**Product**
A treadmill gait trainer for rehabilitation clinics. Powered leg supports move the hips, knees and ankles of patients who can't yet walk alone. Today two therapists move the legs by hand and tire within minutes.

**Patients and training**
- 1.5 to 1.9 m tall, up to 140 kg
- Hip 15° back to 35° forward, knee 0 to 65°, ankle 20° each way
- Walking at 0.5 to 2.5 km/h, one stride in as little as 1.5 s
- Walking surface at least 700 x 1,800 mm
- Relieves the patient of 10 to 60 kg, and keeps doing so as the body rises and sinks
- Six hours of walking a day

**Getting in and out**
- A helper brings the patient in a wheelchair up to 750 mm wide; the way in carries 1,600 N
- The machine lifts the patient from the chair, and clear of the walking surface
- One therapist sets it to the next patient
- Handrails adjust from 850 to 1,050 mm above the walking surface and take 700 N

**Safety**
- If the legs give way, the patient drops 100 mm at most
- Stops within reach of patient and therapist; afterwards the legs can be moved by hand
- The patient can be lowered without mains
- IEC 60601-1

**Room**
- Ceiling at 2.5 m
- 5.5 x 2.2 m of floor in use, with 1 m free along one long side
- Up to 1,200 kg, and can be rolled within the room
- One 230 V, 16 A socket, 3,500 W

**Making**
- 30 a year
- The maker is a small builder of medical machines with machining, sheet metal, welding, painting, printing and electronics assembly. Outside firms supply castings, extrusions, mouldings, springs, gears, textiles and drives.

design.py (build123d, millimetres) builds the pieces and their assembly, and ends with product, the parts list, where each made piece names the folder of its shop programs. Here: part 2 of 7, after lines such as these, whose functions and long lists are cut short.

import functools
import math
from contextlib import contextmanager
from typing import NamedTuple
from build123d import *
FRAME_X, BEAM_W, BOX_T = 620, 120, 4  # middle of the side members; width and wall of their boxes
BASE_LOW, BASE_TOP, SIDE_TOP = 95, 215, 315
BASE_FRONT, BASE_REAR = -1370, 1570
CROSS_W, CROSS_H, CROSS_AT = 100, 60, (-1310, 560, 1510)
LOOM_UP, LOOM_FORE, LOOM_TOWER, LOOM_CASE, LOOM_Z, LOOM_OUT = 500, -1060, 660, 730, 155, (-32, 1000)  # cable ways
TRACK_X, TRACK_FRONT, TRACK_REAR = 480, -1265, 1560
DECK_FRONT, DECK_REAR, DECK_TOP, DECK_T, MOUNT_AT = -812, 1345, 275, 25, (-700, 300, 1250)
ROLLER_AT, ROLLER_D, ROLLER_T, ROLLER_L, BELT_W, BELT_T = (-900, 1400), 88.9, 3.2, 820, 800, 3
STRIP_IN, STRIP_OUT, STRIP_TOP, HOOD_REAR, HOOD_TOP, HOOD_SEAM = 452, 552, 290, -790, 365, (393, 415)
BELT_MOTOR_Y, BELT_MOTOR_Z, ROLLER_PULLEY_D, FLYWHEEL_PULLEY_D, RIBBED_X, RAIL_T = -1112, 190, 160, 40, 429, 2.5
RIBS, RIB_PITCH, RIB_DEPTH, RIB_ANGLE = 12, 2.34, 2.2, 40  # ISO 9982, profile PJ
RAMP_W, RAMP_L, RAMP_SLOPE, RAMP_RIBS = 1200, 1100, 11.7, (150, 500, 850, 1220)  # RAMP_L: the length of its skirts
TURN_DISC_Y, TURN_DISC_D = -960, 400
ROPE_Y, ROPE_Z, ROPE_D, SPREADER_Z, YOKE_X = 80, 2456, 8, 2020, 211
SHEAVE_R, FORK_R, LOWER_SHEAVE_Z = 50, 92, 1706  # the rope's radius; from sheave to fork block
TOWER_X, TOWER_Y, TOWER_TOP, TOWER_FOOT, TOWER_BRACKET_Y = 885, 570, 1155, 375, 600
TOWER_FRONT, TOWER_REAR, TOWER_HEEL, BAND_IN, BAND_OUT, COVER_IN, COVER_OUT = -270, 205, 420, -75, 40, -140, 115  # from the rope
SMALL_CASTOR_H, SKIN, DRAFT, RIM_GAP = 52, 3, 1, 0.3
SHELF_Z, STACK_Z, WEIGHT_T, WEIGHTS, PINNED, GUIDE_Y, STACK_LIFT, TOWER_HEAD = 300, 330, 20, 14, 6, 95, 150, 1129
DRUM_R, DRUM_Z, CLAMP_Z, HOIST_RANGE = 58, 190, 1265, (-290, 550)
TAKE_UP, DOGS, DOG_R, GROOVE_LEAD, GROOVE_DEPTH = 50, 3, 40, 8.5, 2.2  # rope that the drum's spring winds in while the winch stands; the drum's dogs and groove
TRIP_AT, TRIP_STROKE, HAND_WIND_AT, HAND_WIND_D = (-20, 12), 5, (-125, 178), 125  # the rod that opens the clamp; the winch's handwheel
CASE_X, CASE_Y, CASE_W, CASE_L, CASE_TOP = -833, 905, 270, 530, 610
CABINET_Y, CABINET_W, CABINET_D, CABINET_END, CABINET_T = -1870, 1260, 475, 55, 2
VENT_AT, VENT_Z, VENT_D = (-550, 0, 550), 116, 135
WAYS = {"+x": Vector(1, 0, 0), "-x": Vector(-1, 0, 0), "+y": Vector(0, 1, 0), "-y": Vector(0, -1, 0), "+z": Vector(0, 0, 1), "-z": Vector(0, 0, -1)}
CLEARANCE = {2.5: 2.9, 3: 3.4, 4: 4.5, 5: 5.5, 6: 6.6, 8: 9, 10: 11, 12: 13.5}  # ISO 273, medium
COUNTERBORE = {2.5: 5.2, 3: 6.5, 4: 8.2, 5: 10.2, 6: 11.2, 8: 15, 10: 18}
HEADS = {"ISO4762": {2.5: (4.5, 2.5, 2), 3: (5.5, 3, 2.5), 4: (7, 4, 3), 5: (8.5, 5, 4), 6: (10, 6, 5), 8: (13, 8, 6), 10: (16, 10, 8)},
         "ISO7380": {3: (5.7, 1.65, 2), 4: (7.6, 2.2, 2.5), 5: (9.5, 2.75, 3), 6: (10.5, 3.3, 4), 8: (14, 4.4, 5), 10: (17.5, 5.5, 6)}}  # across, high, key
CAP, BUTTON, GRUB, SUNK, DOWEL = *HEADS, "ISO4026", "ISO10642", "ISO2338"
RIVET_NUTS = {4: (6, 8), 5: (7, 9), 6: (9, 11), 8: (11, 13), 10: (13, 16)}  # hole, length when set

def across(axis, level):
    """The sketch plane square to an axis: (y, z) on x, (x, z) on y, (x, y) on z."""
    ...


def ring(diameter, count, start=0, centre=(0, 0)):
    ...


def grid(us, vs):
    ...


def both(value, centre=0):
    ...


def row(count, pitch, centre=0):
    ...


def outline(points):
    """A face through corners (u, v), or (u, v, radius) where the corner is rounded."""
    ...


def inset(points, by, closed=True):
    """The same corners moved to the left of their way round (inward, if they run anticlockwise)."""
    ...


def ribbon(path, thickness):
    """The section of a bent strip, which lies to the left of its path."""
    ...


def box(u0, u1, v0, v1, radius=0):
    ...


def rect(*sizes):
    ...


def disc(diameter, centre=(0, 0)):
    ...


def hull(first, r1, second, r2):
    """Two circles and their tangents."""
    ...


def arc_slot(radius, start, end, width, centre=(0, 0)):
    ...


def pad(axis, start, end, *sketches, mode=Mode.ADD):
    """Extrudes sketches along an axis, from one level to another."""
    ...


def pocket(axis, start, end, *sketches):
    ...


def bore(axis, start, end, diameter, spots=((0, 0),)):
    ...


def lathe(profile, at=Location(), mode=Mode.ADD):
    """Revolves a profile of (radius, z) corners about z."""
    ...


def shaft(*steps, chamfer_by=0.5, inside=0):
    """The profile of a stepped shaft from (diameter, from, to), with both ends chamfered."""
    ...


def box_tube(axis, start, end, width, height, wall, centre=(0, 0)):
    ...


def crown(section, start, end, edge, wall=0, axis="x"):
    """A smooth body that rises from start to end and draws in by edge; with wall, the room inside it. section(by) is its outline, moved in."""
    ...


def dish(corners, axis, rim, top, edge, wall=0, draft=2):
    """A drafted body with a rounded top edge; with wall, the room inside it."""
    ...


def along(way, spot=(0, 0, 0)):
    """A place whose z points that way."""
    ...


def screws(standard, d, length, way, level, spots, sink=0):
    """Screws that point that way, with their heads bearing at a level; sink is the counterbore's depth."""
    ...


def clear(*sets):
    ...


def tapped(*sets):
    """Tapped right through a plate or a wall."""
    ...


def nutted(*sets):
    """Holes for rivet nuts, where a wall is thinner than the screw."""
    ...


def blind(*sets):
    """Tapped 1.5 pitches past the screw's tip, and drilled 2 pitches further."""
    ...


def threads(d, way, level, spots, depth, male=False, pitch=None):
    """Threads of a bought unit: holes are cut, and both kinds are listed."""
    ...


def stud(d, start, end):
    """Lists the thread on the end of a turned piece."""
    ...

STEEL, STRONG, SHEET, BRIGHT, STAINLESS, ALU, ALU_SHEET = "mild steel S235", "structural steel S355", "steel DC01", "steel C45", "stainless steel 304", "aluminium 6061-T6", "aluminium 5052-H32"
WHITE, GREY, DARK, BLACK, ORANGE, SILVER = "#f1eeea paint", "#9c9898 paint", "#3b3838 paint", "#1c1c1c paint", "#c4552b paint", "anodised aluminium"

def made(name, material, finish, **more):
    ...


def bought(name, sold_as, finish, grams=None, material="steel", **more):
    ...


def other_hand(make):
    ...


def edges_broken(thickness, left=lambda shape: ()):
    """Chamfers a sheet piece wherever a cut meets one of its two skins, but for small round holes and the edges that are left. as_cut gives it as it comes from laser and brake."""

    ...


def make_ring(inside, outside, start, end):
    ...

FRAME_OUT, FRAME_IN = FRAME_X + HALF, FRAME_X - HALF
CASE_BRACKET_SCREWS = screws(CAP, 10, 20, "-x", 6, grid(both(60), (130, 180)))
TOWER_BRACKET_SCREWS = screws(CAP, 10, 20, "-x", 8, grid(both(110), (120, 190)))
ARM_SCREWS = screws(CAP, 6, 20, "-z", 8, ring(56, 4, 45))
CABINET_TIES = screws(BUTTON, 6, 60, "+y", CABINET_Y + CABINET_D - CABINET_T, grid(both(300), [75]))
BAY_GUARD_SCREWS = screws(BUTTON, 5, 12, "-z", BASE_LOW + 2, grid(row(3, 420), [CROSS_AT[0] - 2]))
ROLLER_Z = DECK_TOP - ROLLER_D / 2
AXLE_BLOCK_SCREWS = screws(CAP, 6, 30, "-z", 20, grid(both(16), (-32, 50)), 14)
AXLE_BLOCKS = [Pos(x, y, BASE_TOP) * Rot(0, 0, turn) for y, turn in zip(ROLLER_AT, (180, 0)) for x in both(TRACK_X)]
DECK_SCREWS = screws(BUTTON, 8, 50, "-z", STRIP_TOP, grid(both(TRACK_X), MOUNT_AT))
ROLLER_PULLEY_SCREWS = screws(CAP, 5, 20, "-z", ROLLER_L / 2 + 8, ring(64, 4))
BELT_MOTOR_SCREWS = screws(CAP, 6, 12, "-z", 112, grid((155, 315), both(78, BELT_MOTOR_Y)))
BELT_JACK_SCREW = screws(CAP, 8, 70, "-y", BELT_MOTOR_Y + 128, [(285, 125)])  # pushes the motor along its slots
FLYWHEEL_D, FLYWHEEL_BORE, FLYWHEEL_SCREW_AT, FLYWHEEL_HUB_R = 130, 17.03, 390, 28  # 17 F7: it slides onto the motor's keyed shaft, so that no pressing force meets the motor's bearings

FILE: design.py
FLYWHEEL_SET_SCREW = screws(GRUB, 6, 16, "-x", 26.5, [(0, FLYWHEEL_SCREW_AT)])  # bears on the key
BAY_SCREWS = screws(CAP, 4, 14, "-z", BASE_TOP + 2, grid(both(TRACK_X), [TRACK_FRONT + 58]))
STRIP_NOSE_SCREWS = screws(CAP, 4, 20, "-z", STRIP_TOP, grid(both(STRIP_IN + 20), [TRACK_FRONT + 28]))
HOOD_FLANGE = STRIP_TOP + 3.2
HOOD_SCREWS = screws(BUTTON, 5, 12, "-z", HOOD_FLANGE, grid(both(STRIP_OUT - 9), (-1180, -860)))
REAR_PLATE_SCREWS = screws(BUTTON, 6, 12, "-z", STRIP_TOP + 4, grid(both(500), (1320, 1490)))
RAMP_HINGE_AT = (-400, 0, 400)
MOUNT_STUDS = screws(CAP, 8, 12, "-z", BASE_TOP, grid([0], MOUNT_AT))
RAMP_SCREWS = screws(BUTTON, 5, 12, "-z", 0, grid(both(RAMP_W / 2 - 30), [0]))
LEAF_SCREWS = screws(BUTTON, 5, 12, "-z", 3, grid(both(28), [-26]))


def module_screws(depth):
    return screws(CAP, 4, 8, "-z", 2, grid([0], both(depth / 2 + 8)))


def make_module(width, depth, height, fins=0):
    """An electrical unit on two feet, with its terminals on top."""
    with BuildPart() as module:
        pad("z", 0, height, rect(*both(width / 2), *both(depth / 2), 2))
        pad("z", 0, 2, rect(*both(min(width / 2 - 3, 30)), *both(depth / 2 + 15), 3))
        pad("z", height, height + 10, *(rect(-7, 7, *both(depth / 6, y)) for y in both(depth / 4)))
        if fins:
            pocket("z", 8, height, *(rect(width / 2 - 10, width / 2, *both(2, y)) for y in row(fins, (depth - 16) / fins)))
        clear(module_screws(depth))
    return module.part


@made("Treadmill rail", STEEL, WHITE)
def make_treadmill_rail():
    with BuildPart() as rail:
        box_tube("y", CROSS_AT[0] + 20, TRACK_REAR, 60, BASE_TOP - BASE_LOW, RAIL_T, (0, (BASE_LOW + BASE_TOP) / 2))
        nutted(MOUNT_STUDS, BAY_SCREWS.moved(Pos(-TRACK_X, 0, 0)), *(AXLE_BLOCK_SCREWS.moved(Pos(-TRACK_X, 0, 0) * place) for place in AXLE_BLOCKS[::2]))
    return rail.part


INVERTER, FRAME_EARTH = Pos(-220, -1110, 106), Pos(-380, -1150, 106) * Rot(0, 0, -90)
EARTH_SCREW = screws(CAP, 4, 8, "-z", 1, [(0, 0)])


@made("Motor shelf", STEEL, WHITE)
@edges_broken(6)
def make_motor_shelf():
    with BuildPart() as shelf:
        pad("z", 100, 106, rect(*both(TRACK_X - 30), *both(125, BELT_MOTOR_Y)))
        tapped(BELT_MOTOR_SCREWS, module_screws(170).moved(INVERTER), EARTH_SCREW.moved(FRAME_EARTH))
    return shelf.part


@made("Jack lug", STEEL, WHITE)
def make_jack_lug():
    x, y, z = BELT_JACK_SCREW.seats[0]
    with BuildPart() as lug:
        pad("z", 106, z + 12, rect(*both(20, x), y - 20, y - 10))
        tapped(BELT_JACK_SCREW)
    return lug.part


@bought("Treadmill drive", "treadmill motor drive 230 V 1.5 kW with quick-stop input, braking resistor and two-channel safe torque off", "dark grey plastic", 1800, "ABS")
def make_treadmill_drive():
    return make_module(200, 170, 130, 12)


BELT_MOTOR = "treadmill motor 180 V DC 1.1 kW, 1500 rpm, 7 N m, with encoder"


@bought("Treadmill motor", BELT_MOTOR, "#27384f paint", 12800)
def make_treadmill_motor():
    with BuildPart() as motor:
        lathe([(0, 55), (32, 55, 4), (32, 85), (52, 85), (52, 115), (55, 115), (55, 345), (52, 345), (52, 370), (8.7, 370), (8.7, 330), (0, 330)], along("+x", (0, BELT_MOTOR_Y, BELT_MOTOR_Z)))
        pad("z", 106, 112, rect(135, 335, *both(95, BELT_MOTOR_Y), 5))
        pad("x", 135, 325, outline([(BELT_MOTOR_Y + y, z) for y, z in ((-58, 112), (58, 112), (58, 134), (35, BELT_MOTOR_Z - 35), (-35, BELT_MOTOR_Z - 35), (-58, 134))]))
        pocket("z", 106, 112, *(hull((x, y - 9), CLEARANCE[6] / 2, (x, y + 6), CLEARANCE[6] / 2) for x, y, _ in BELT_MOTOR_SCREWS.seats))
    return motor.part


@bought("Treadmill motor shaft", BELT_MOTOR, "bright steel", 180)
def make_treadmill_motor_shaft():
    return make_keyed_shaft(17, 330.3, 446, 5, 380, 440)


def ribs(radius, play=0):
    """The corners of the ribbed belt's grooves in a pulley, as (radius, along the axis)."""
    tip = 0.2 - play
    mouth = tip + RIB_DEPTH * math.tan(math.radians(RIB_ANGLE / 2))
    return [p for z in row(RIBS, RIB_PITCH, RIBBED_X) for p in ((radius, z - mouth), (radius - RIB_DEPTH + play, z - tip), (radius - RIB_DEPTH + play, z + tip), (radius, z + mouth))]


@made("Flywheel", BRIGHT, "blackened steel")
def make_flywheel():
    profile = shaft((FLYWHEEL_D, 375, 405), (FLYWHEEL_PULLEY_D, 405, 446), chamfer_by=1, inside=FLYWHEEL_BORE)
    with BuildPart() as wheel:
        lathe([*profile[:-3], *ribs(FLYWHEEL_PULLEY_D / 2), *profile[-3:]])
        pocket("z", 375, 446, rect(0, 10.8, -2.5, 2.5))
        bore("x", 0, FLYWHEEL_HUB_R, FLYWHEEL_SET_SCREW.d, [(0, FLYWHEEL_SCREW_AT)])
        for side in (1, -1):  # the way to the set screw, and a like hole that balances it
            bore("x", side * FLYWHEEL_HUB_R, side * FLYWHEEL_D / 2, COUNTERBORE[4], [(0, FLYWHEEL_SCREW_AT)])
    return wheel.part


@made("Roller tube", STEEL, "zinc steel")
def make_roller_tube():
    return make_ring(ROLLER_D - 2 * ROLLER_T, ROLLER_D, 4 - ROLLER_L / 2, ROLLER_L / 2 - 4)


@made("Roller end", STEEL, "zinc steel")
def make_roller_end():
    end = ROLLER_L / 2
    with BuildPart() as plug:
        lathe(shaft((ROLLER_D - 2 * ROLLER_T - 0.3, end - 26, end - 4), (ROLLER_D, end - 4, end), inside=40))
        bore("z", end - 14, end, 46.99)  # seat of a 6204, 47 M7
        blind(ROLLER_PULLEY_SCREWS)
    return plug.part


@made("Roller axle", BRIGHT, "bright steel")
def make_roller_axle():  # the inner rings slide on it, with 0.3 of end play
    seat, end = ROLLER_L / 2 - 14, TRACK_X + 20
    with BuildPart() as axle:
        lathe(shaft((19, -end, -seat - 16), (19.99, -seat - 16, 0.15 - seat), (25, 0.15 - seat, seat - 0.15), (19.99, seat - 0.15, seat + 16), (19, seat + 16, end)))  # 20 g6
        bore("x", -13, 13, 8, grid([0], both(TRACK_X)))
    return axle.part


@made("Roller spacer", STEEL, "zinc steel")
def make_roller_spacer():
    return make_ring(21, 25, ROLLER_L / 2 + 0.15, TRACK_X - 25.15)


@bought("Roller bearing inner ring", "BEARING 6204", "bright steel")
def make_roller_bearing_inner_ring():
    return make_ring(20, 28.6, 0, 14)


@bought("Roller bearing outer ring", "BEARING 6204", "bright steel")
def make_roller_bearing_outer_ring():
    return make_ring(28.8, 47, 0, 14)


@made("Roller pulley", ALU, SILVER)
def make_roller_pulley():
    face, radius = ROLLER_L / 2, ROLLER_PULLEY_D / 2
    with BuildPart() as pulley:
        lathe([(21, face), (radius - 0.5, face), (radius, face + 0.5), *ribs(radius), (radius, 445.5), (radius - 0.5, 446), (radius - 10, 446), (radius - 10, face + 8), (21, face + 8)])
        clear(ROLLER_PULLEY_SCREWS)
    return pulley.part


@made("Axle block", ALU, SILVER)
def make_axle_block():
    with BuildPart() as block:
        pad("x", -25, 25, rect(-40, 60, 0, 34))
        pocket("x", -25, 25, rect(-20, 24, *both(9.55, ROLLER_Z - BASE_TOP), 9.5))
        bore("y", 0, 60, CLEARANCE[8], [(0, ROLLER_Z - BASE_TOP)])
        clear(AXLE_BLOCK_SCREWS)
    return block.part


def make_loop(first, r1, second, r2, thickness, start, end):
    with BuildPart() as loop:
        pad("x", start, end, hull(first, r1 + thickness, second, r2 + thickness))
        pocket("x", start, end, hull(first, r1, second, r2))
    return loop.part


@bought("Running belt", "endless treadmill belt 800 x 4880 x 3, PVC on polyester", "#242424 rubber", 11000, "rubber", flexible=True)
def make_running_belt():
    return make_loop((ROLLER_AT[0], ROLLER_Z), ROLLER_D / 2, (ROLLER_AT[1], ROLLER_Z), ROLLER_D / 2, BELT_T, -BELT_W / 2, BELT_W / 2)


@bought("Ribbed belt", "ribbed drive belt 12 PJ 762", "black rubber", 80, "rubber", flexible=True)
def make_ribbed_belt():  # its ribs are left off
    return make_loop((ROLLER_AT[0], ROLLER_Z), ROLLER_PULLEY_D / 2, (BELT_MOTOR_Y, BELT_MOTOR_Z), FLYWHEEL_PULLEY_D / 2, 2, *both(-RIBS * RIB_PITCH / 2 - 0.1, RIBBED_X))


@bought("Deck mount", "rubber buffer 40 x 35, M8 male and female", "black rubber", 75, "rubber")
def make_deck_mount():
    with BuildPart() as mount:
        lathe([(0, -12), (4, -12), (4, 0), (20, 0), (20, 35), (0, 35)])
        threads(8, "-z", 35, [(0, 0)], 12)
        stud(8, 0, -12)
    return mount.part


@made("Deck", "plywood", BLACK)
def make_deck():
    with BuildPart() as deck:
        pad("z", DECK_TOP - DECK_T, DECK_TOP - 1, rect(*both(STRIP_OUT - 2), DECK_FRONT, DECK_REAR, 10))
        clear(DECK_SCREWS)
    return deck.part


@bought("Deck face", "waxed phenolic sliding sheet for treadmill decks, 1 thick, cut to size", "#1c1c1c plastic", 3200, "bakelite")
def make_deck_face():
    with BuildPart() as face:
        pad("z", DECK_TOP - 1, DECK_TOP, rect(*both(STRIP_OUT - 2), DECK_FRONT, DECK_REAR, 10))
        clear(DECK_SCREWS)
    return face.part


@made("Side strip", ALU, GREY)
def make_side_strip():
    with BuildPart() as strip:
        pad("y", TRACK_FRONT, TRACK_REAR, rect(STRIP_IN, STRIP_OUT, DECK_TOP, STRIP_TOP))
        clear(DECK_SCREWS, STRIP_NOSE_SCREWS)
        tapped(HOOD_SCREWS, REAR_PLATE_SCREWS)
    return strip.part


@made("Bay front", SHEET, DARK)
@edges_broken(2)
def make_bay_front():
    with BuildPart() as front:
        pad("x", -STRIP_OUT, STRIP_OUT, ribbon([(TRACK_FRONT + 36, DECK_TOP), (TRACK_FRONT, DECK_TOP, 4), (TRACK_FRONT, BASE_TOP, 4), (TRACK_FRONT + 70, BASE_TOP)], 2))
        clear(BAY_SCREWS)
        nutted(STRIP_NOSE_SCREWS)
    return front.part


BAY_GUARD_Y = CROSS_AT[0] + 18


@made("Bay guard", SHEET, DARK)
@edges_broken(2)
def make_bay_guard():  # shuts the drive bay from beam to beam, between the cross member and the bay's front
    x, z = LOOM_WINDOWS[2]
    with BuildPart() as guard:
        pad("x", 2 - FRAME_IN, FRAME_IN - 2, ribbon([(BAY_GUARD_Y - 32, BASE_LOW), (BAY_GUARD_Y, BASE_LOW, 4), (BAY_GUARD_Y, BASE_TOP, 2), (TRACK_FRONT - 0.5, BASE_TOP)], 2))
        bore("y", BAY_GUARD_Y - 2, BAY_GUARD_Y, 44, [(x, SMALL_CASTOR_H + z)])
        clear(BAY_GUARD_SCREWS)
    return guard.part


def hood_crown(wall, low):
    def section(by):
        share = (by - wall) / (70 - wall)
        return rect(*both(STRIP_OUT - 20 - by), TRACK_FRONT + 10 + by, HOOD_REAR - 8 - by - 63 * share, 45 - wall * (1 - share))

    return crown(section, low + bool(wall), HOOD_TOP, 70, wall, "z")


def hood_body(wall=0):
    """Its two ends stand 3 proud of its middle, beyond a short slope."""
    low, (foot, crest) = STRIP_TOP + 1 - 2 * bool(wall), HOOD_SEAM
    sections = [hood_crown(wall + by, low - 0.5).intersect(across("x", x) * rect(TRACK_FRONT - 50, HOOD_REAR + 50, 0, 2 * HOOD_TOP)).face() for x, by in ((foot, 0.5), (crest, -3.5))]
    slope = Solid.make_loft([section.outer_wire() for section in sections], ruled=True)
    middle = Solid.make_box(2 * crest, 1000, 2 * HOOD_TOP, Plane((-crest, TRACK_FRONT - 50, 0))).cut(slope, slope.mirror(Plane.YZ))
    return hood_crown(wall, low).fuse(*hood_crown(wall - 3, low).cut(middle).solids())


@made("Hood", "ABS", "#45464a plastic")
def make_hood():
    with BuildPart() as hood:
        pad("z", STRIP_TOP, HOOD_FLANGE, rect(*both(STRIP_OUT), TRACK_FRONT, HOOD_REAR))
        add(hood_body())
        fillet([edge for edge in hood.edges().filter_by_position(Axis.Z, HOOD_FLANGE - 0.1, HOOD_FLANGE + 0.1) if edge.geom_type != GeomType.LINE], 2)
        add(hood_body(SKIN), mode=Mode.SUBTRACT)
        clear(HOOD_SCREWS)
    return hood.part


@bought("Turn disc", "padded transfer turn disc 400", "black rubber", 1400, "rubber")
def make_turn_disc():
    with BuildPart() as turn:
        lathe([(0, 0), (TURN_DISC_D / 2 - 12, 0), (TURN_DISC_D / 2 - 8, 14), (TURN_DISC_D / 2, 14, 6), (TURN_DISC_D / 2, 44, 20), (0, 44)])
    return turn.part


FIXED_LEAVES = [Pos(x, BASE_REAR + 4, STRIP_TOP + 4) for x in RAMP_HINGE_AT]
RAMP_LEAVES = [place * Pos(0, 0, 4) * Rot(-RAMP_SLOPE, 0, 0) * Pos(0, 0, -4) * Rot(0, 0, 180) for place in FIXED_LEAVES]
RAMP = RAMP_LEAVES[1] * Rot(0, 0, 180)


@made("Rear plate", ALU_SHEET, GREY)
@edges_broken(4)
def make_rear_plate():
    with BuildPart() as plate:
        pad("z", STRIP_TOP, STRIP_TOP + 4, rect(*both(STRIP_OUT), 1290, BASE_REAR - 2, 4))
        clear(REAR_PLATE_SCREWS, *(LEAF_SCREWS.moved(place) for place in FIXED_LEAVES))
    return plate.part


@made("Belt guard", ALU_SHEET, GREY)
@edges_broken(6)
def make_belt_guard():  # stiffens the rear plate, and leaves 6 over the belt, too little for a finger
    with BuildPart() as guard:
        pad("z", STRIP_TOP - 6, STRIP_TOP, rect(*both(STRIP_IN - 2), 1294, BASE_REAR - 6, 4))
        tapped(*(LEAF_SCREWS.moved(place) for place in FIXED_LEAVES))
    return guard.part


@bought("Ramp hinge leaf", "butt hinge 80 x 80, stainless", "stainless steel", 90)
def make_ramp_hinge_leaf():
    with BuildPart() as leaf:
        pad("z", 0, 3, rect(-40, 40, -40, -5))
        pad("x", 0, 40, disc(8, (0, 4)), rect(-6, 0, 0.5, 3))
        clear(LEAF_SCREWS)
    return leaf.part


@made("Ramp", ALU_SHEET, "#b9b2ac paint")
@edges_broken(4)
def make_ramp():
    slope, top = math.radians(RAMP_SLOPE), RAMP.position.Z

    def floor(y):
        return (y * math.sin(slope) - top) / math.cos(slope)

    with BuildPart() as ramp:
        pad("y", 6, RAMP_L, ribbon([(RAMP_W / 2, -320), (RAMP_W / 2, 0, 9), (-RAMP_W / 2, 0, 9), (-RAMP_W / 2, -320)], 4))
        pocket("x", -RAMP_W, RAMP_W, outline([(0, floor(0)), (0, -330), (RAMP_L + 5, -330), (RAMP_L + 5, floor(RAMP_L + 5))]), outline([(6, -12), (5, -12), (5, -330), (75, -330)]))
        pad("z", -4, 0, rect(*both(RAMP_W / 2 - 12), RAMP_L - 20, math.floor((top - 4 * math.cos(slope)) / math.sin(slope)), 10))  # its tongue runs on to the floor
        nutted(*(LEAF_SCREWS.moved(place).seen_from(RAMP) for place in RAMP_LEAVES))
        clear(*(RAMP_SCREWS.moved(Pos(0, y, 0)) for y in RAMP_RIBS))
    return ramp.part


@made("Ramp rib", ALU, "#b9b2ac paint")
def make_ramp_rib():
    with BuildPart() as rib:
        box_tube("x", 12 - RAMP_W / 2, RAMP_W / 2 - 12, 40, 40, 3, (0, -24))
        nutted(RAMP_SCREWS)
    return rib.part


# ---------------------------------------------------------------- control cabinet

CABINET = Pos(0, CABINET_Y, SMALL_CASTOR_H)
TRAY_PATH = [(0, 210), (0, 0, 4), (CABINET_D, 0, 4), (CABINET_D, 275)]
LID_PATH = [(CABINET_D + CABINET_T, 245), (CABINET_D + CABINET_T, 312, 25), (320, 316, 500), (0, 272, 5), (0, 211)]
END_OUTLINE = [(-2, -2, 26), (CABINET_D + 5, -2, 26), (CABINET_D + 5, 318, 45), (340, 324, 500), (-2, 276, 26)]
LID_SCREWS = screws(BUTTON, 4, 10, "-y", CABINET_D + CABINET_T, grid((-450, 0, 450), [260]))
TAPER = math.tan(math.radians(DRAFT))
CABINET_CASTORS = grid(both(CABINET_W / 2 - 28), (55, CABINET_D - 55))
LOOM_WINDOWS = [*grid(both(FRAME_X - 28), [LOOM_Z - SMALL_CASTOR_H]), (-300, 130)]
# Inside the cabinet: name, (width, depth, height), places
UNITS = {"Isolating transformer": ((190, 190, 105), [(-440, 290)]), "Computer": ((250, 220, 85), [(420, 280)]),
         "Servo drive": ((45, 130, 150), grid(row(6, 62, -80), [345])), "Supply 48 V": ((125, 200, 65), [(195, 300)]),
         "Supply 24 V": ((100, 130, 50), [(-230, 150)]), "Safety relay": ((45, 100, 110), [(-110, 150)]), "Contactor": ((45, 80, 95), [(110, 110), (165, 110)]),
         "Hoist drive": ((80, 90, 45), [(250, 90)]), "Inrush limiter": ((45, 80, 60), [(-400, 110)]), "Rescue relay": ((45, 80, 60), [(350, 90)]),
         "Fuse block": ((70, 50, 70), [(0, 160), (-325, 110), (85, 221)])}
FUSES_24_V, FUSES_48_V = ("Fuse block", 1), ("Fuse block", 2)  # the first is on the mains
FAN_SCREWS = screws(CAP, 4, 8, "-z", 2, grid(both(40), [26]))
FANS = [Pos(x * 0.96, 24, CABINET_T) for x in VENT_AT]  # the middle one draws air in, the outer two blow it out
TRAY_EARTH, LID_EARTH = Pos(560, 110, CABINET_T) * Rot(0, 0, 180), along("-y", (480, CABINET_D, 281))
TRAY_SCREWS = [LID_SCREWS, *(FAN_SCREWS.moved(fan) for fan in FANS), *(module_screws(size[1]).moved(Pos(*spot, CABINET_T)) for size, spots in UNITS.values() for spot in spots)]
LID_EARTH_SCREW = screws(BUTTON, 4, 10, "+z", -CABINET_T, [(0, 0)]).moved(LID_EARTH)


def rim_screws(way, level, rim, spots, length=10):
    """Screws through a drafted rim, whose outside lies at a level where it starts."""
    return screws(BUTTON, 4, length, way, level + WAYS[way].Y * (abs(spots[0][0] - rim) - 3.8) * TAPER, spots)


END_SCREWS = [rim_screws(way, level, CABINET_W / 2, grid([CABINET_W / 2 + 16], (40, 236))) for way, level in (("+y", -2), ("-y", CABINET_D + 5))]


def behind_vents(tray):
    wall = tray.faces().filter_by(Plane.XZ).filter_by_position(Axis.Y, 1, CABINET_T + 1)[0]
    return [edge for slot in wall.inner_wires() for edge in slot.edges()]


@made("Cabinet tray", SHEET, DARK)
@edges_broken(CABINET_T, left=behind_vents)
def make_cabinet_tray():
    slots = [(z, math.sqrt((VENT_D / 2) ** 2 - z * z)) for z in row(11, 12)]
    with BuildPart() as tray:
        pad("x", -CABINET_W / 2, CABINET_W / 2, ribbon(TRAY_PATH, CABINET_T))
        pocket("y", -1, 3, *(rect(x + side * 2, x + side * reach, *both(2, VENT_Z + z), 1.9) for x in VENT_AT for z, reach in slots for side in (1, -1)))
        bore("y", CABINET_D - 3, CABINET_D, 44, LOOM_WINDOWS)
        bore("z", 0, 3, CLEARANCE[8], CABINET_CASTORS)
        clear(CABINET_TIES.seen_from(CABINET))
        nutted(*TRAY_SCREWS, EARTH_SCREW.moved(TRAY_EARTH))
    return tray.part


@made("Cabinet end wall", SHEET, DARK)
def make_cabinet_end_wall():
    end, front, rear = CABINET_W / 2, 1.25 + 26 * TAPER, CABINET_D + 1.75 - 26 * TAPER
    with BuildPart() as wall:
        pad("z", 28, 248, ribbon([(end + 26, rear), (end, rear, 4), (end, front, 4), (end + 26, front)], CABINET_T))
        pocket("x", end - 1, end + 3, rect(80, 200, 40, 120, 15))
        nutted(*END_SCREWS)
    return wall.part


@made("Cabinet lid", SHEET, DARK)
@edges_broken(2)
def make_cabinet_lid():
    with BuildPart() as lid:
        pad("x", 1 - CABINET_W / 2, CABINET_W / 2 - 1, ribbon(LID_PATH, CABINET_T))
        pocket("y", -1, 3, rect(-112, 112, 221, 253, 2), disc(19.2, (169, 236)))
        clear(LID_SCREWS, LID_EARTH_SCREW)
    return lid.part


def cabinet_end_body(wall=0):
    return dish(END_OUTLINE, "x", CABINET_W / 2 + RIM_GAP, CABINET_W / 2 + CABINET_END, 22, wall, DRAFT)


INLET_AT = (130, 62)


def make_cabinet_end(inlet):
    with BuildPart() as end:
        add(cabinet_end_body())
        add(cabinet_end_body(SKIN), mode=Mode.SUBTRACT)
        clear(*END_SCREWS)
        if inlet:
            pocket("x", CABINET_W / 2 + 40, CABINET_W / 2 + CABINET_END, rect(*both(24, INLET_AT[0]), *both(14, INLET_AT[1]), 3))
    return end.part


@made("Left cabinet end", "ABS", DARK)
def make_left_cabinet_end():
    return make_cabinet_end(True)


@made("Right cabinet end", "ABS", DARK)
def make_right_cabinet_end():
    return other_hand(lambda: make_cabinet_end(False))


@bought("Mains inlet", "IEC 60320 C20 inlet 250 V 16 A with two-pole breaker switch and filter, snap-in", "black plastic", 60, "PA6")
def make_mains_inlet():
    with BuildPart() as inlet:
        pad("x", 0, 2.5, rect(-29, 29, -18, 18, 3))
        pad("x", -32, 0, rect(-24, 24, -14, 14, 3))
        pad("x", -5.5, -3.5, rect(-24.5, 24.5, -6, 6))  # barbs
        pocket("x", -20, 2.5, rect(-22, 7, -11, 11, 2))
        pad("x", 2.5, 6, rect(11, 23, -10, 10, 1))
    return inlet.part


def make_pull(length, height):
    with BuildPart() as pull:
        pad("y", -3, 0, rect(*both(length / 2 + 8), *both(height / 2 + 6), 4))
        pad("y", 0, 18, rect(*both(length / 2), *both(height / 2), 2))
        pad("x", *both(length / 2 + 0.5), rect(2.3, 4, -8, 8))  # barbs
        pocket("y", -3, 16, rect(*both(length / 2 - 3), 3 - height / 2, height / 2 - 9, 2))
    return pull.part


@bought("Lid pull", "recessed pull 240 x 44, snap-in", "black plastic", 55, "ABS")
def make_lid_pull():
    return make_pull(224, 32)


@bought("Cam lock", "cam lock 19 with nut", "chrome", 40, "zinc")
def make_cam_lock():
    with BuildPart() as lock:
        lathe([(0, -20), (9.5, -20), (9.5, 0), (15, 0), (14, 6, 2), (0, 6)])
        pocket("z", 2, 6, rect(-4, 4, -0.8, 0.8))
        threads(19, "-z", 0, [(0, 0)], 20, male=True, pitch=1)
    return lock.part


@bought("Cam lock nut", "lock nut M19 x 1 with cam", "zinc steel", 15)
def make_cam_lock_nut():
    with BuildPart() as nut:
        pad("z", -4, 0, outline(ring(26, 6)), rect(-8, 8, -36, 0, 3))
        bore("z", -4, 0, 19)
        threads(19, "-z", 0, [(0, 0)], 4, pitch=1)
    return nut.part


@bought("Small castor", "twin wheel castor 42, stem M8 x 15, 60 kg", "black plastic", 85, "PA6")
def make_small_castor():
    with BuildPart() as castor:
        lathe([(0, -30), (9, -30), (9, 0), (4, 0), (4, 15), (0, 15)])
        pad("x", -6, 6, hull((16, 21 - SMALL_CASTOR_H), 18, (2, -16), 11))
        for side in (1, -1):
            lathe([(0, 5), (21, 5), (21, 24, 4), (12, 24), (11, 22), (0, 22)], along(Vector(side, 0, 0), (0, 16, 21 - SMALL_CASTOR_H)))
        stud(8, 0, 15)
    return castor.part


def make_nut(d, flats, high):
    with BuildPart() as nut:
        pad("z", 0, high, outline(ring(flats / math.cos(math.pi / 6), 6)))
        bore("z", 0, high, d)
    return nut.part


@bought("Earth lug", "earth ring terminal M4 for 2.5 mm2, with toothed ring", "tin", 1, "copper")
def make_earth_lug():  # the paint is masked under it
    with BuildPart() as lug:
        pad("z", 0, 1, disc(9), rect(0, 8, -2, 2))
        pad("z", 0, 4, rect(6, 16, -2, 2))
        bore("z", 0, 1, 4.3)
    return lug.part


@bought("Nut M8", "ISO4032 M8", "zinc steel")
def make_nut_m8():
    return make_nut(8, 13, 6.8)


@bought("Nut M4", "ISO4032 M4", "zinc steel")
def make_nut_m4():
    return make_nut(4, 7, 3.2)

@made("Cabinet spacer", ALU, SILVER)
def make_cabinet_spacer():
    return make_ring(CLEARANCE[6], 20, 0, CROSS_AT[0] - CROSS_W / 2 - CABINET_Y - CABINET_D)


@bought("Fan", "fan 120 x 25, 24 V 3 W, on a foot bracket", "black plastic", 220, "PBT")
def make_fan():
    with BuildPart() as fan:
        pad("y", -12, 13, rect(-60, 60, VENT_Z - 62, VENT_Z + 58, 6))
        pad("x", -50, 50, outline([(11, VENT_Z - 60), (11, 0), (34, 0), (34, 2), (13, 2), (13, VENT_Z - 60)]))
        pocket("y", -12, 13, *(arc_slot(39, a + 27, a + 45, 32, (0, VENT_Z - 2)) for a in range(0, 360, 72)))
        clear(FAN_SCREWS)
    return fan.part


@bought("Isolating transformer", "medical isolating transformer 230 V 3.5 kVA, toroid", "#c8b98a plastic", 21000, "copper")
def make_isolating_transformer():
    width, depth, height = UNITS["Isolating transformer"][0]
    with BuildPart() as transformer:
        pad("z", 0, 2, rect(-30, 30, *both(depth / 2 + 15), 3))
        lathe([(0, 2), (width / 2, 2, 20), (width / 2, height, 20), (30, height, 8), (30, height - 10), (0, height - 10)])
        pad("z", height - 10, height + 10, rect(-7, 7, -60, 60))
        clear(module_screws(depth))
    return transformer.part


@bought("Computer", "industrial computer with EtherCAT motion controller, 24 V 90 W", "dark grey paint", 3800, "aluminium")
def make_computer():
    return make_module(*UNITS["Computer"][0], 16)


@bought("Servo drive", "servo drive 48 V, 12 A, 30 A peak, with current limit, quick-stop input, two-channel safe torque off and braking resistor", "#d8d8d4 plastic", 700, "ABS")
def make_servo_drive():
    return make_module(*UNITS["Servo drive"][0], 10)


@bought("Supply 48 V", "enclosed power supply 230 V to 48 V 42 A, 2000 W", "zinc steel", 2600)
def make_supply_48_v():
    return make_module(*UNITS["Supply 48 V"][0], 14)


@bought("Supply 24 V", "enclosed power supply 230 V to 24 V 21 A, 500 W", "zinc steel", 1000)
def make_supply_24_v():
    return make_module(*UNITS["Supply 24 V"][0], 10)


@bought("Safety relay", "safety relay 24 V, two channels, two zones, with instant and delayed contacts and a feedback loop", "#e9b520 plastic", 300, "PA6")
def make_safety_relay():
    return make_module(*UNITS["Safety relay"][0])


@bought("Contactor", "safety contactor 40 A with mirror contact, coil 24 V", "grey plastic", 420, "PA6")
def make_contactor():
    return make_module(*UNITS["Contactor"][0])


@bought("Hoist drive", "two-axis DC motor drive 24 V 15 A with two-channel safe torque off, brake outputs, limit inputs and hold-to-run inputs", "black paint", 350, "aluminium")
def make_hoist_drive():
    return make_module(*UNITS["Hoist drive"][0], 8)


@bought("Inrush limiter", "inrush current limiter 230 V 16 A for toroids", "grey plastic", 200, "PA6")
def make_inrush_limiter():
    return make_module(*UNITS["Inrush limiter"][0])


@bought("Fuse block", "fuse block with eight ways, 250 V AC, 80 V DC", "grey plastic", 260, "PA6")
def make_fuse_block():
    return make_module(*UNITS["Fuse block"][0])


@bought("Rescue relay", "module of two force-guided changeover relays in series, 24 V 16 A, with feedback contacts", "#e9b520 plastic", 220, "PA6")
def make_rescue_relay():
    return make_module(*UNITS["Rescue relay"][0])


# ---------------------------------------------------------------- weight tower and battery case

TOWER, CASE = Pos(TOWER_X, TOWER_Y, 0), Pos(CASE_X, CASE_Y, 0)
FLOOR_TOP = SMALL_CASTOR_H + 6
TOWER_OUTLINE = [(TOWER_FRONT, 10, 18), (TOWER_HEEL, 10, 18), (TOWER_HEEL, TOWER_FOOT, 40), (TOWER_REAR, TOWER_FOOT, 30), (TOWER_REAR, TOWER_TOP, 25), (TOWER_FRONT, TOWER_TOP, 25)]
BAND_PATH = [(TOWER_HEEL, FLOOR_TOP), *TOWER_OUTLINE[2:4], (TOWER_REAR, TOWER_TOP + 10, 20), (130, TOWER_TOP + 50, 30), (TOWER_FRONT, TOWER_TOP + 50, 25), (TOWER_FRONT, FLOOR_TOP)]
CASE_OUTLINE = box(*both(CASE_L / 2), 10, CASE_TOP, 25)
UPRIGHT_W, UPRIGHT_D, UPRIGHT_T, UPRIGHT_GAP = 150, 50, 2.5, SKIN + 0.4
BAND_MID = (BAND_IN + BAND_OUT) / 2
TOWER_UPRIGHTS = (TOWER_FRONT + UPRIGHT_GAP + UPRIGHT_D / 2, TOWER_REAR - UPRIGHT_GAP - UPRIGHT_D / 2)
CASE_UPRIGHTS = both(UPRIGHT_GAP + UPRIGHT_D / 2 - CASE_L / 2)
BAND_HALF, COVER_SCREW_X = (BAND_OUT - BAND_IN) / 2, (BAND_OUT - BAND_IN) / 2 + 9
COVER_SCREW_Z = (115, 289, 520, 1004)
TOWER_COVER_SCREWS = [[rim_screws(way, level, BAND_MID + side * BAND_HALF, grid([BAND_MID + side * COVER_SCREW_X], zs)) for way, level, zs in (("+y", TOWER_FRONT, (*low, *COVER_SCREW_Z[2:])), ("-y", TOWER_REAR, COVER_SCREW_Z[2:]))] for side, low in ((1, COVER_SCREW_Z[:1]), (-1, COVER_SCREW_Z[:2]))]
CASE_COVER_SCREWS = [rim_screws(way, level, BAND_HALF, grid([COVER_SCREW_X], COVER_SCREW_Z[::2])) for way, level in (("+y", -CASE_L / 2), ("-y", CASE_L / 2))]
COVER_GRIP = UPRIGHT_GAP - 5.2 * TAPER
FLOOR_SCREWS = screws(CAP, 6, 12, "-z", FLOOR_TOP, grid([85], both(60)))
TOWER_FLOOR_SCREWS = screws(CAP, 6, 12, "-z", FLOOR_TOP, grid([85], both(135)))
TOWER_BRACKET, CASE_BRACKET = Pos(FRAME_OUT, TOWER_BRACKET_Y, 0), Pos(-FRAME_OUT, CASE_Y, 0) * Rot(0, 0, 180)
TOWER_CASTORS, CASE_CASTORS = grid((-68, 68), (-196, 340)), grid(both(90), both(185))
GUIDE_FOOT_SCREWS = screws(CAP, 8, 25, "+z", SHELF_Z, grid([0], both(GUIDE_Y)))
GUIDE_HEAD_SCREWS = screws(CAP, 8, 25, "-z", TOWER_HEAD + 15, grid([0], both(GUIDE_Y)))
BAND_SCREWS = screws(BUTTON, 6, 12, "-z", TOWER_TOP + 50, grid([BAND_MID], (-180, 55)))
BAND_FOOT_SCREWS = screws(CAP, 6, 30, "+z", TOWER_HEAD, [(seat.X, seat.Y) for seat in BAND_SCREWS.seats])
CASE_BAND_SCREWS = screws(BUTTON, 6, 12, "-z", CASE_TOP, grid([0], both(150)))
WINCH_SCREWS = screws(CAP, 8, 25, "-z", FLOOR_TOP + 6, grid((-125, -30), (-75, 135)))
STACK_TOP = STACK_Z + WEIGHTS * WEIGHT_T
CATCH_L = 50
STACK_STOP_Z = STACK_TOP + STACK_LIFT + CATCH_L
STACK_STOP_SCREW = screws(GRUB, 6, 16, "-x", 20, [(0, STACK_STOP_Z + 7.5)])
DOOR_SCREWS = screws(BUTTON, 4, 10, "-x", COVER_OUT + 2, grid([385], (115, 255)))
DOOR_LOCK, DOOR_PULL = (-205, 185), (-130, 195)
CLAMP_SCREWS = screws(CAP, 6, 30, "+y", -25, grid(both(30), [CLAMP_Z + 72]))
LINK_FACE_SCREWS = screws(BUTTON, 4, 10, "+y", -15, grid(both(33), [CLAMP_Z + 10]))
FORK_PITCH = 14
FORK_SCREWS = screws(CAP, 5, 14, "-z", 17, grid(both(FORK_PITCH), both(FORK_PITCH, -FORK_R)))
SHEAVE_SCREW = screws(BUTTON, 6, 12, "-z", 17, [(0, 0)])
LINK_ROPE_Y = 17
TRIP_NUT_Z, RELEASE_Z = TOWER_HEAD - STACK_LIFT + TRIP_STROKE, CLAMP_Z + 87 + TRIP_STROKE
SLACK_SWITCH_SCREWS = screws(CAP, 4, 18, "-z", SHELF_Z + 10, grid(both(12), [-52]))


@made("Case bracket", STEEL, WHITE)
def make_case_bracket():
    with BuildPart() as bracket:
        pad("y", -90, 90, ribbon([(0, 200), (0, SMALL_CASTOR_H - 6, 15), (110, SMALL_CASTOR_H - 6)], 6))
        clear(CASE_BRACKET_SCREWS)
        tapped(FLOOR_SCREWS)
    return bracket.part


@made("Tower bracket", STRONG, WHITE)
def make_tower_bracket():  # the winch is screwed to it through the tower's floor, so the frame takes the rope's pull
    with BuildPart() as bracket:
        pad("y", -150, 150, ribbon([(0, 208), (0, SMALL_CASTOR_H - 8, 20), (195, SMALL_CASTOR_H - 8)], 8))
        bore("x", 0, 8, 50, [(LOOM_TOWER - TOWER_BRACKET_Y, LOOM_Z)])
        clear(TOWER_BRACKET_SCREWS)
        tapped(TOWER_FLOOR_SCREWS, WINCH_SCREWS.moved(TOWER).seen_from(TOWER_BRACKET))
    return bracket.part


@made("Tower floor", STEEL, WHITE)
@edges_broken(6)
def make_tower_floor():
    with BuildPart() as floor:
        pad("z", SMALL_CASTOR_H, FLOOR_TOP, rect(-188, COVER_OUT - 8, TOWER_FRONT, TOWER_HEEL, 10))
        bore("z", SMALL_CASTOR_H, FLOOR_TOP, CLEARANCE[8], TOWER_CASTORS)
        clear(TOWER_FLOOR_SCREWS.moved(TOWER_BRACKET).seen_from(TOWER), WINCH_SCREWS)
    return floor.part


def make_upright(top):
    with BuildPart() as upright:
        box_tube("z", FLOOR_TOP, top, UPRIGHT_W, UPRIGHT_D, UPRIGHT_T)
        bore("y", -UPRIGHT_D / 2, 5 - UPRIGHT_D / 2, RIVET_NUTS[4][0], grid(both(COVER_SCREW_X), [z for z in COVER_SCREW_Z if z < top]))
    return upright.part


@made("Tower upright", STEEL, WHITE)
def make_tower_upright():
    return make_upright(TOWER_HEAD)


@made("Stack shelf", STEEL, WHITE)
def make_stack_shelf():
    with BuildPart() as shelf:
        pad("z", SHELF_Z, SHELF_Z + 10, rect(-70, 50, TOWER_UPRIGHTS[0] + UPRIGHT_D / 2, TOWER_UPRIGHTS[1] - UPRIGHT_D / 2))
        bore("z", SHELF_Z, SHELF_Z + 10, 30)
        clear(GUIDE_FOOT_SCREWS, SLACK_SWITCH_SCREWS)
    return shelf.part


@bought("Fairlead", "rope guide bush 9.5 x 30 with flange, bell-mouthed and polished", "bronze", 130, "bronze")
def make_fairlead():  # keeps the rope off the selector rod's bore
    with BuildPart() as bush:
        lathe([(10, 0), (14.3, 0), (14.8, 0.5), (14.8, 10), (19, 10), (19, 26), (6.5, 26), (4.75, 22, 6), (4.75, 16, 20)])
    return bush.part


@bought("Slack switch", "slack-rope safety switch with sprung roller 40 wide, 2 contacts with positive opening, 24 V", "#e9b520 plastic", 160, "PA6")
def make_slack_switch():  # the taut rope holds its roller back; once the take-up is full, it ends the lowering
    roller = (-ROPE_D / 2 - 8, SHELF_Z - 26)
    with BuildPart() as switch:
        pad("x", -20, 20, rect(-80, -36, SHELF_Z - 34, SHELF_Z, 3), disc(16, roller))
        pad("x", -4, 4, hull((-42, SHELF_Z - 20), 5, roller, 4))
        threads(4, "-z", SHELF_Z, [(seat.X, seat.Y) for seat in SLACK_SWITCH_SCREWS.seats], 11)
    return switch.part


@made("Tower head", STEEL, WHITE)
def make_tower_head():
    with BuildPart() as head:
        pad("z", TOWER_HEAD, TOWER_HEAD + 15, rect(BAND_IN + 5, BAND_OUT - 5, TOWER_FRONT + 10, TOWER_REAR - 25, 4))
        pocket("z", TOWER_HEAD, TOWER_HEAD + 15, hull((0, 0), 8, (0, LINK_ROPE_Y), 8), disc(CLEARANCE[6], TRIP_AT))
        clear(GUIDE_HEAD_SCREWS, BAND_FOOT_SCREWS)
    return head.part


@made("Stack guide", BRIGHT, "chrome")
def make_stack_guide():
    with BuildPart() as guide:
        pad("z", SHELF_Z + 10, TOWER_HEAD, disc(20))
        blind(*(s.moved(Pos(0, GUIDE_Y, 0)) for s in (GUIDE_FOOT_SCREWS, GUIDE_HEAD_SCREWS)))
        STACK_STOP_SCREW.cut(CLEARANCE[6], 0, 32)  # the stop's screw stands in this hole
    return guide.part


@bought("Stack buffer", "rubber ring buffer 50 x 20 x 20", "black rubber", 40, "rubber")
def make_stack_buffer():
    return make_ring(20, 50, 0, STACK_Z - SHELF_Z - 10)


@bought("Catch buffer", "cellular polyurethane spring 63 x 21 x 50, 8 kN at half its length", "#d8c49a foam", 80, "foam")
def make_catch_buffer():  # two of them end the stack's rise
    return make_ring(21, 63, -CATCH_L, 0)


@bought("Stack stop", "set collar 20 x 40 x 15, tapped M6", "blackened steel", 105)
def make_stack_stop():
    with BuildPart() as collar:
        add(make_ring(20.05, 40, 0, 15))
        threads(6, "-x", 20, [(0, 7.5)], 11)
    return collar.part


def make_weight(top):
    with BuildPart() as weight:
        pad("z", 0, WEIGHT_T, rect(-60, 60, -137, 137, 8))
        bore("z", 0, WEIGHT_T, 20.6, grid([0], both(GUIDE_Y)))
        if top:
            bore("z", 0, WEIGHT_T, 20)  # M20 for the selector rod
            bore("z", 0, WEIGHT_T, 8, [(0, LINK_ROPE_Y)])
        else:
            bore("z", 0, WEIGHT_T, 26)
            bore("x", -60, 60, 8.2, [(-13, WEIGHT_T / 2)])
    return weight.part


@made("Weight plate", STEEL, "blackened steel")
def make_weight_plate():
    return make_weight(False)


@made("Top weight", STEEL, "blackened steel")
def make_top_weight():
    return make_weight(True)


@made("Selector rod", BRIGHT, "zinc steel")
def make_selector_rod():  # hollow for the rope, with a groove at each plate that is 5 wider than the pin, for the scatter of the plates' thickness
    top, land = (WEIGHTS - 1) * WEIGHT_T, 3.5
    steps = [step for z in range(0, top, WEIGHT_T) for step in ((17.6, z + land, z + WEIGHT_T - land), (25, z + WEIGHT_T - land, min(z + WEIGHT_T + land, top)))]
    with BuildPart() as rod:
        lathe(shaft((25, 0, land), *steps, (16.4, top, top + 4), (20, top + 4, top + WEIGHT_T), inside=11))
        threads(20, "-z", top + WEIGHT_T, [(0, 0)], 16, male=True, pitch=2.5)
    return rod.part


@bought("Selector pin", "weight stack pin 8 x 85 with ring magnet", "#c42a2e plastic", 60)
def make_selector_pin():
    with BuildPart() as pin:
        lathe([(0, -82), (3, -82), (4, -80), (4, 0), (9, 0), (7, 12), (15, 20, 3), (15, 32, 5), (0, 32)])
    return pin.part


@bought("Short rope", "wire rope 8, coated, 655 long, with swaged M8 ends", "black rubber", 190)
def make_short_rope():
    with BuildPart() as rope:
        pad("z", STACK_TOP - 16, CLAMP_Z + 16, disc(8))
        stud(8, STACK_TOP, STACK_TOP - 16)
        stud(8, CLAMP_Z, CLAMP_Z + 16)
    return rope.part


@made("Clamp link", ALU, WHITE)
def make_clamp_link():
    with BuildPart() as link:
        pad("y", -15, 27, rect(-42, 42, CLAMP_Z, CLAMP_Z + 87, 3))
        bore("z", CLAMP_Z, CLAMP_Z + 87, 11)
        bore("z", CLAMP_Z, CLAMP_Z + 87, 7.5, [TRIP_AT])
        bore("z", CLAMP_Z, CLAMP_Z + 22, 8, [(0, LINK_ROPE_Y)])
        blind(CLAMP_SCREWS, LINK_FACE_SCREWS)
    return link.part


ROPE_CLAMP = "one-way rope clamp with sprung release pin, which also opens it under load, for 8 mm coated wire rope, 12 kN"


@bought("Rope clamp", ROPE_CLAMP, "grey steel", 635)
def make_rope_clamp():
    low = CLAMP_Z + 87
    with BuildPart() as clamp:
        pad("y", -25, 20, rect(-44, 44, low, low + 112, 4))
        pad("y", -25, -15, rect(-42, 42, low - 26, low))
        pocket("y", -25, -12, rect(-30, 30, low + 16, low + 96, 8))
        pad("y", -22, -12, disc(34, (-12, low + 52)), disc(18, (19, low + 70)))  # cams
        bore("z", low, low + 112, 9)
        bore("z", low, RELEASE_Z + 30, 10.1, [TRIP_AT])
        clear(CLAMP_SCREWS)
    return clamp.part


@bought("Clamp release", ROPE_CLAMP, "bright steel", 15)
def make_clamp_release():  # drawn down, it lifts the cams off the rope
    with BuildPart() as pin:
        lathe(shaft((10, 0, 30)))
        threads(5, "+z", 0, [(0, 0)], 17)
    return pin.part


@bought("Trip rod", "threaded rod DIN 976 M5 x 400 with flange lock nut DIN 6926, stainless", "stainless steel", 50)
def make_trip_rod():  # as the stack nears its buffers, its nut meets the tower's head and opens the clamp: a hanging patient is always on the winch
    with BuildPart() as rod:
        lathe(shaft((5, RELEASE_Z - 386, RELEASE_Z + 14)))
        pad("z", TRIP_NUT_Z - 1.5, TRIP_NUT_Z, disc(11.8))
        pad("z", TRIP_NUT_Z - 7, TRIP_NUT_Z - 1.5, outline(ring(8 / math.cos(math.pi / 6), 6)))
        stud(5, RELEASE_Z + 14, TRIP_NUT_Z)
    return rod.part


WINCH = "double worm gear motor 24 V 200 W, 1500 rpm, 190 to 1, 8 rpm, 100 N m, self-locking, holds 500 N m at rest, with brake, latching brake release, handwheel 125 with folding handle, multi-turn absolute encoder and geared limit switch"
DRUM = along("+x", (-45, DRUM_R, DRUM_Z))
DRUM_L, DRUM_FLANGE_T, CASSETTE_D, CASSETTE_L, DRIVER_L, WINCH_SHAFT_D, DRUM_BORE = 90, 4, 78, 16, 34, 32, 40
BARREL = (DRUM_FLANGE_T, DRUM_L - DRUM_FLANGE_T)
GROOVE_ROOT, GROOVE_FLAT, GROOVE_FROM, GROOVE_START = DRUM_R - ROPE_D / 2, 3.3, 28, 19
TAKE_UP_TURN = round(math.degrees(TAKE_UP / DRUM_R))
DRUM_END, DRUM_FLANGE_D = Pos(0, 0, BARREL[1]), 140
DRUM_DOGS = screws(CAP, 10, 20, "-z", DRUM_FLANGE_T, ring(2 * DOG_R, DOGS))  # their heads run in the driver's slots
DRIVER_Z, SHAFT_END = DRUM_L + 0.3, DRUM_L + 0.3 + DRIVER_L


@bought("Winch motor", WINCH, "grey paint", 8200, "aluminium")
def make_winch_motor():
    (y, z), rim = HAND_WIND_AT, HAND_WIND_D / 2
    with BuildPart() as winch:
        pad("z", FLOOR_TOP, FLOOR_TOP + 6, rect(-135, -18, -88, 147, 5))
        pad("x", -112, -47, rect(-10, 122, FLOOR_TOP + 6, DRUM_Z + 62, 12))
        pad("x", -110, -47, rect(y - 42, 0, 90, z + 42, 12))  # the first worm stage
        lathe([(0, 0), (36, 0), (36, 88), (32, 88), (32, 116), (10, 116), (10, 123), (rim, 123, 4), (rim, 139, 4), (0, 139)], along("+x", (-47, y, z)))  # the wheel faces the door; 52 turns lower the patient by 100
        pocket("x", 83, 92, rect(y - 20, y + rim - 6, *both(11, z), 5))
        pad("x", 83, 91.5, hull((y - 10, z), 8, (y + rim - 14, z), 6))  # its handle, folded in: it swings out through the open door
        pad("x", 52, 58, rect(*both(5, y), z + 28, z + 62, 3))  # the brake's release lever
        bore("x", -100, -47, WINCH_SHAFT_D + 0.3, [(DRUM_R, DRUM_Z)])
        clear(WINCH_SCREWS)
    return winch.part


@bought("Winch shaft", WINCH, "bright steel", 1030)
def make_winch_shaft():
    with BuildPart() as spindle:
        lathe(shaft((WINCH_SHAFT_D, -54.8, DRIVER_Z), (25, DRIVER_Z, SHAFT_END - 0.3)))
        pad("z", DRIVER_Z + 1, SHAFT_END - 1, rect(0, 15.5, -4, 4))  # key DIN 6885, 8 x 7
        threads(10, "-z", SHAFT_END - 0.3, [(0, 0)], 22)
    return spindle.part


CASSETTE = "power spring in a case 78 x 16, arbor bore 32, 2 N m when wound one turn"


@bought("Take-up spring case", CASSETTE, "zinc steel", 210)
def make_take_up_spring_case():  # it winds the drum in against the standing winch, so that 35 N stay on the rope
    return make_ring(42.1, CASSETTE_D - 0.1, 0.1, CASSETTE_L)


@bought("Take-up spring arbor", CASSETTE, "bright steel", 70)
def make_take_up_spring_arbor():
    return make_ring(WINCH_SHAFT_D + 0.05, 42, 0, CASSETTE_L - 0.2)


@bought("Drum bush", "sintered bronze bush 32 x 40 x 20", "bronze", 60, "bronze")
def make_drum_bush():
    with BuildPart() as bush:
        lathe(shaft((DRUM_BORE + 0.04, -20, 0), inside=WINCH_SHAFT_D + 0.06))
    return bush.part


def drum_blank():
    inside, rim, neck, crest = DRUM_BORE / 2, DRUM_FLANGE_D / 2, GROOVE_ROOT - 0.5, GROOVE_ROOT + GROOVE_DEPTH
    slope = crest - neck  # the groove runs out in a chamfer at both ends
    with BuildPart() as blank:
        lathe([(inside, 0), (rim - 0.5, 0), (rim, 0.5), (rim, BARREL[0]), (neck, BARREL[0]), (neck, GROOVE_FROM), (crest, GROOVE_FROM + slope), (crest, BARREL[1] - slope), (neck, BARREL[1]), (inside, BARREL[1])])
        bore("z", 0, CASSETTE_L, CASSETTE_D)
        blind(DRUM_DOGS.moved(DRUM_END))
    return blank.part


@made("Drum", ALU, SILVER)
def make_drum():  # it runs loose on the winch's shaft; the groove has three flats for a round
    flat, deep = GROOVE_FLAT / 2, GROOVE_DEPTH + 0.2
    section = Plane.XZ * outline([(GROOVE_ROOT, -flat), (GROOVE_ROOT + deep, -flat - deep), (GROOVE_ROOT + deep, flat + deep), (GROOVE_ROOT, flat)])
    turn, blank = Solid.sweep(section, Wire([Edge.make_helix(GROOVE_LEAD, GROOVE_LEAD, GROOVE_ROOT)]), is_frenet=True), drum_blank()
    with BuildPart() as drum:
        add(blank)
        for k in range(9):
            add(Pos(0, 0, GROOVE_START + k * GROOVE_LEAD) * Rot(0, 0, 180) * turn, mode=Mode.SUBTRACT)
    return drum.part


@made("Drum flange", STEEL, "zinc steel")
def make_drum_flange():
    with BuildPart() as flange:
        add(make_ring(44, DRUM_FLANGE_D, 0, DRUM_FLANGE_T))
        bore("z", 0, DRUM_FLANGE_T, 8.5, [(0, DRUM_R + 3)])  # the rope's end is swaged behind this hole, after two dead turns
        clear(DRUM_DOGS)
    return flange.part


def driver_blank():
    with BuildPart() as blank:
        pad("z", DRIVER_Z, DRIVER_Z + 12, disc(2 * GROOVE_ROOT))
        pad("z", DRIVER_Z, SHAFT_END, disc(50))
        bore("z", DRIVER_Z, SHAFT_END, 25)
        pocket("z", DRIVER_Z, SHAFT_END, *(arc_slot(DOG_R, start, start + TAKE_UP_TURN, HEADS[CAP][10][0] + 0.2) for start in range(0, 360, 360 // DOGS)))
    return blank.part


@made("Drum driver", BRIGHT, "blackened steel")
def make_drum_driver():  # the loaded drum hangs with its dogs in one end of the slots; their length is all that a patient can drop
    blank = driver_blank()
    with BuildPart() as driver:
        add(blank)
        pocket("z", DRIVER_Z, SHAFT_END, rect(0, 15.8, -4, 4))
    return driver.part


@made("Tower band", SHEET, GREY)
@edges_broken(2)
def make_tower_band():
    with BuildPart() as band:
        pad("x", BAND_IN, BAND_OUT, ribbon(BAND_PATH, 2))
        bore("z", TOWER_TOP + 40, TOWER_TOP + 50, 44, [(-5, 8)])
        clear(BAND_SCREWS)
    return band.part


@made("Band spacer", ALU, SILVER)
def make_band_spacer():
    with BuildPart() as spacer:
        pad("z", TOWER_HEAD + 15, TOWER_TOP + 48, disc(20))
        blind(*(s._replace(seats=[Vector(0, 0, s.seats[0].Z)]) for s in (BAND_SCREWS, BAND_FOOT_SCREWS)))
    return spacer.part


@made("Band cheek", SHEET, GREY)
@edges_broken(2)
def make_band_cheek():
    with BuildPart() as cheek:
        pad("x", 0, 2, outline(inset([(TOWER_REAR, TOWER_TOP - 10), *BAND_PATH[3:6], (TOWER_FRONT, TOWER_TOP - 10)], 2, closed=False)))
    return cheek.part


def tower_cover_body(outer, wall=0):
    return dish(TOWER_OUTLINE, "x", *((BAND_OUT + RIM_GAP, COVER_OUT) if outer else (BAND_IN - RIM_GAP, COVER_IN)), 12, wall, DRAFT)


WINDOW = box(-58, 58, 313, 1122, 24)


@made("Tower outer cover", "ABS", WHITE)
def make_tower_outer_cover():
    with BuildPart() as cover:
        add(tower_cover_body(True))
        add(tower_cover_body(True, SKIN), mode=Mode.SUBTRACT)
        split(bisect_by=Plane.XY.offset(FLOOR_TOP + 1))
        pocket("x", COVER_OUT - 6, COVER_OUT, outline(inset(WINDOW, 6)), rect(-228, 365, 95, 275, 10))
        clear(*TOWER_COVER_SCREWS[0], DOOR_SCREWS)
    return cover.part


@made("Tower inner cover", "ABS", WHITE)
def make_tower_inner_cover():
    with BuildPart() as cover:
        add(tower_cover_body(False))
        add(tower_cover_body(False, SKIN), mode=Mode.SUBTRACT)
        split(bisect_by=Plane.XY.offset(FLOOR_TOP + 1))
        bore("x", COVER_IN, COVER_IN + 6, 20, [(LOOM_TOWER - TOWER_Y, LOOM_Z)])
        clear(*TOWER_COVER_SCREWS[1])
    return cover.part


@made("Window frame", STAINLESS, "stainless steel")
@edges_broken(2)
def make_window_frame():
    with BuildPart() as frame:
        pad("x", COVER_OUT, COVER_OUT + 2, outline(inset(WINDOW, -4)))
        pocket("x", COVER_OUT, COVER_OUT + 2, outline(inset(WINDOW, 14)))
    return frame.part


@made("Tower door", SHEET, WHITE)
@edges_broken(2)
def make_tower_door():
    with BuildPart() as door:
        pad("x", COVER_OUT, COVER_OUT + 2, rect(-245, 400, 80, 290, 8))
        pocket("x", COVER_OUT, COVER_OUT + 2, disc(19.2, DOOR_LOCK), rect(*both(40, DOOR_PULL[0]), *both(56, DOOR_PULL[1]), 2))
        clear(DOOR_SCREWS)
    return door.part


@bought("Door pull", "recessed pull 96 x 124, snap-in", "#f1eeea plastic", 50, "ABS")
def make_door_pull():
    return make_pull(80, 112)


@made("Tower skirt", SHEET, WHITE)
@edges_broken(2)
def make_tower_skirt():
    with BuildPart() as skirt:
        pad("x", -188, COVER_IN - 1, ribbon([(TOWER_HEEL - 12, FLOOR_TOP), (TOWER_HEEL - 12, 342, 4), (TOWER_FRONT + 12, 342, 4), (TOWER_FRONT + 12, FLOOR_TOP)], 2))
    return skirt.part


BATTERY = Pos(-30, 0, FLOOR_TOP)


@made("Case floor", STEEL, WHITE)
@edges_broken(6)
def make_case_floor():
    with BuildPart() as floor:
        pad("z", SMALL_CASTOR_H, FLOOR_TOP, rect(*both(CASE_W / 2 - 8), *both(CASE_L / 2), 10))
        bore("z", SMALL_CASTOR_H, FLOOR_TOP, CLEARANCE[8], CASE_CASTORS)
        clear(FLOOR_SCREWS.moved(CASE_BRACKET).seen_from(CASE))
        tapped(module_screws(300).moved(BATTERY))
    return floor.part


@made("Case upright", STEEL, WHITE)
def make_case_upright():
    return make_upright(CASE_TOP - 32)


@made("Case head", STEEL, WHITE)
def make_case_head():
    with BuildPart() as head:
        box_tube("y", *both(28 - CASE_L / 2), 100, 30, 3, (0, CASE_TOP - 17))
        nutted(CASE_BAND_SCREWS)
    return head.part


@made("Case band", SHEET, GREY)
@edges_broken(2)
def make_case_band():
    with BuildPart() as band:
        pad("x", -BAND_HALF, BAND_HALF, ribbon([(CASE_L / 2, FLOOR_TOP), *CASE_OUTLINE[2:], (-CASE_L / 2, FLOOR_TOP)], 2))
        clear(CASE_BAND_SCREWS)
    return band.part


def case_cover_body(wall=0):
    return dish(CASE_OUTLINE, "x", BAND_HALF + RIM_GAP, CASE_W / 2, 12, wall, DRAFT)


@made("Case cover", "ABS", WHITE)
def make_case_cover():
    with BuildPart() as cover:
        add(case_cover_body())
        add(case_cover_body(SKIN), mode=Mode.SUBTRACT)
        split(bisect_by=Plane.XY.offset(FLOOR_TOP + 1))
        bore("x", CASE_W / 2 - 6, CASE_W / 2, 20, [(LOOM_CASE - CASE_Y, LOOM_Z)])
        clear(*CASE_COVER_SCREWS)
    return cover.part


@bought("Rescue battery", "DC back-up unit 24 V 18 Ah, sealed lead, with charger and fuse", "black plastic", 13000, "ABS")
def make_rescue_battery():
    return make_module(100, 300, 200)


# ---------------------------------------------------------------- sheaves and spreader


def make_sheave_arm(length, flanged=False):
    with BuildPart() as arm:
        lathe(shaft((70, 0, 8), (40, 8, length - 10), (54 if flanged else 28, length - 10, length)))
        clear(ARM_SCREWS)
        bore("z", length - 40, length, 10)
        for spot in grid(both(FORK_PITCH), both(FORK_PITCH)) if flanged else ():
            lathe([(0, -8.2), (4.5, -5.5), (4.5, 0), (0, 0)], Pos(*spot, length), Mode.SUBTRACT)
    return arm.part
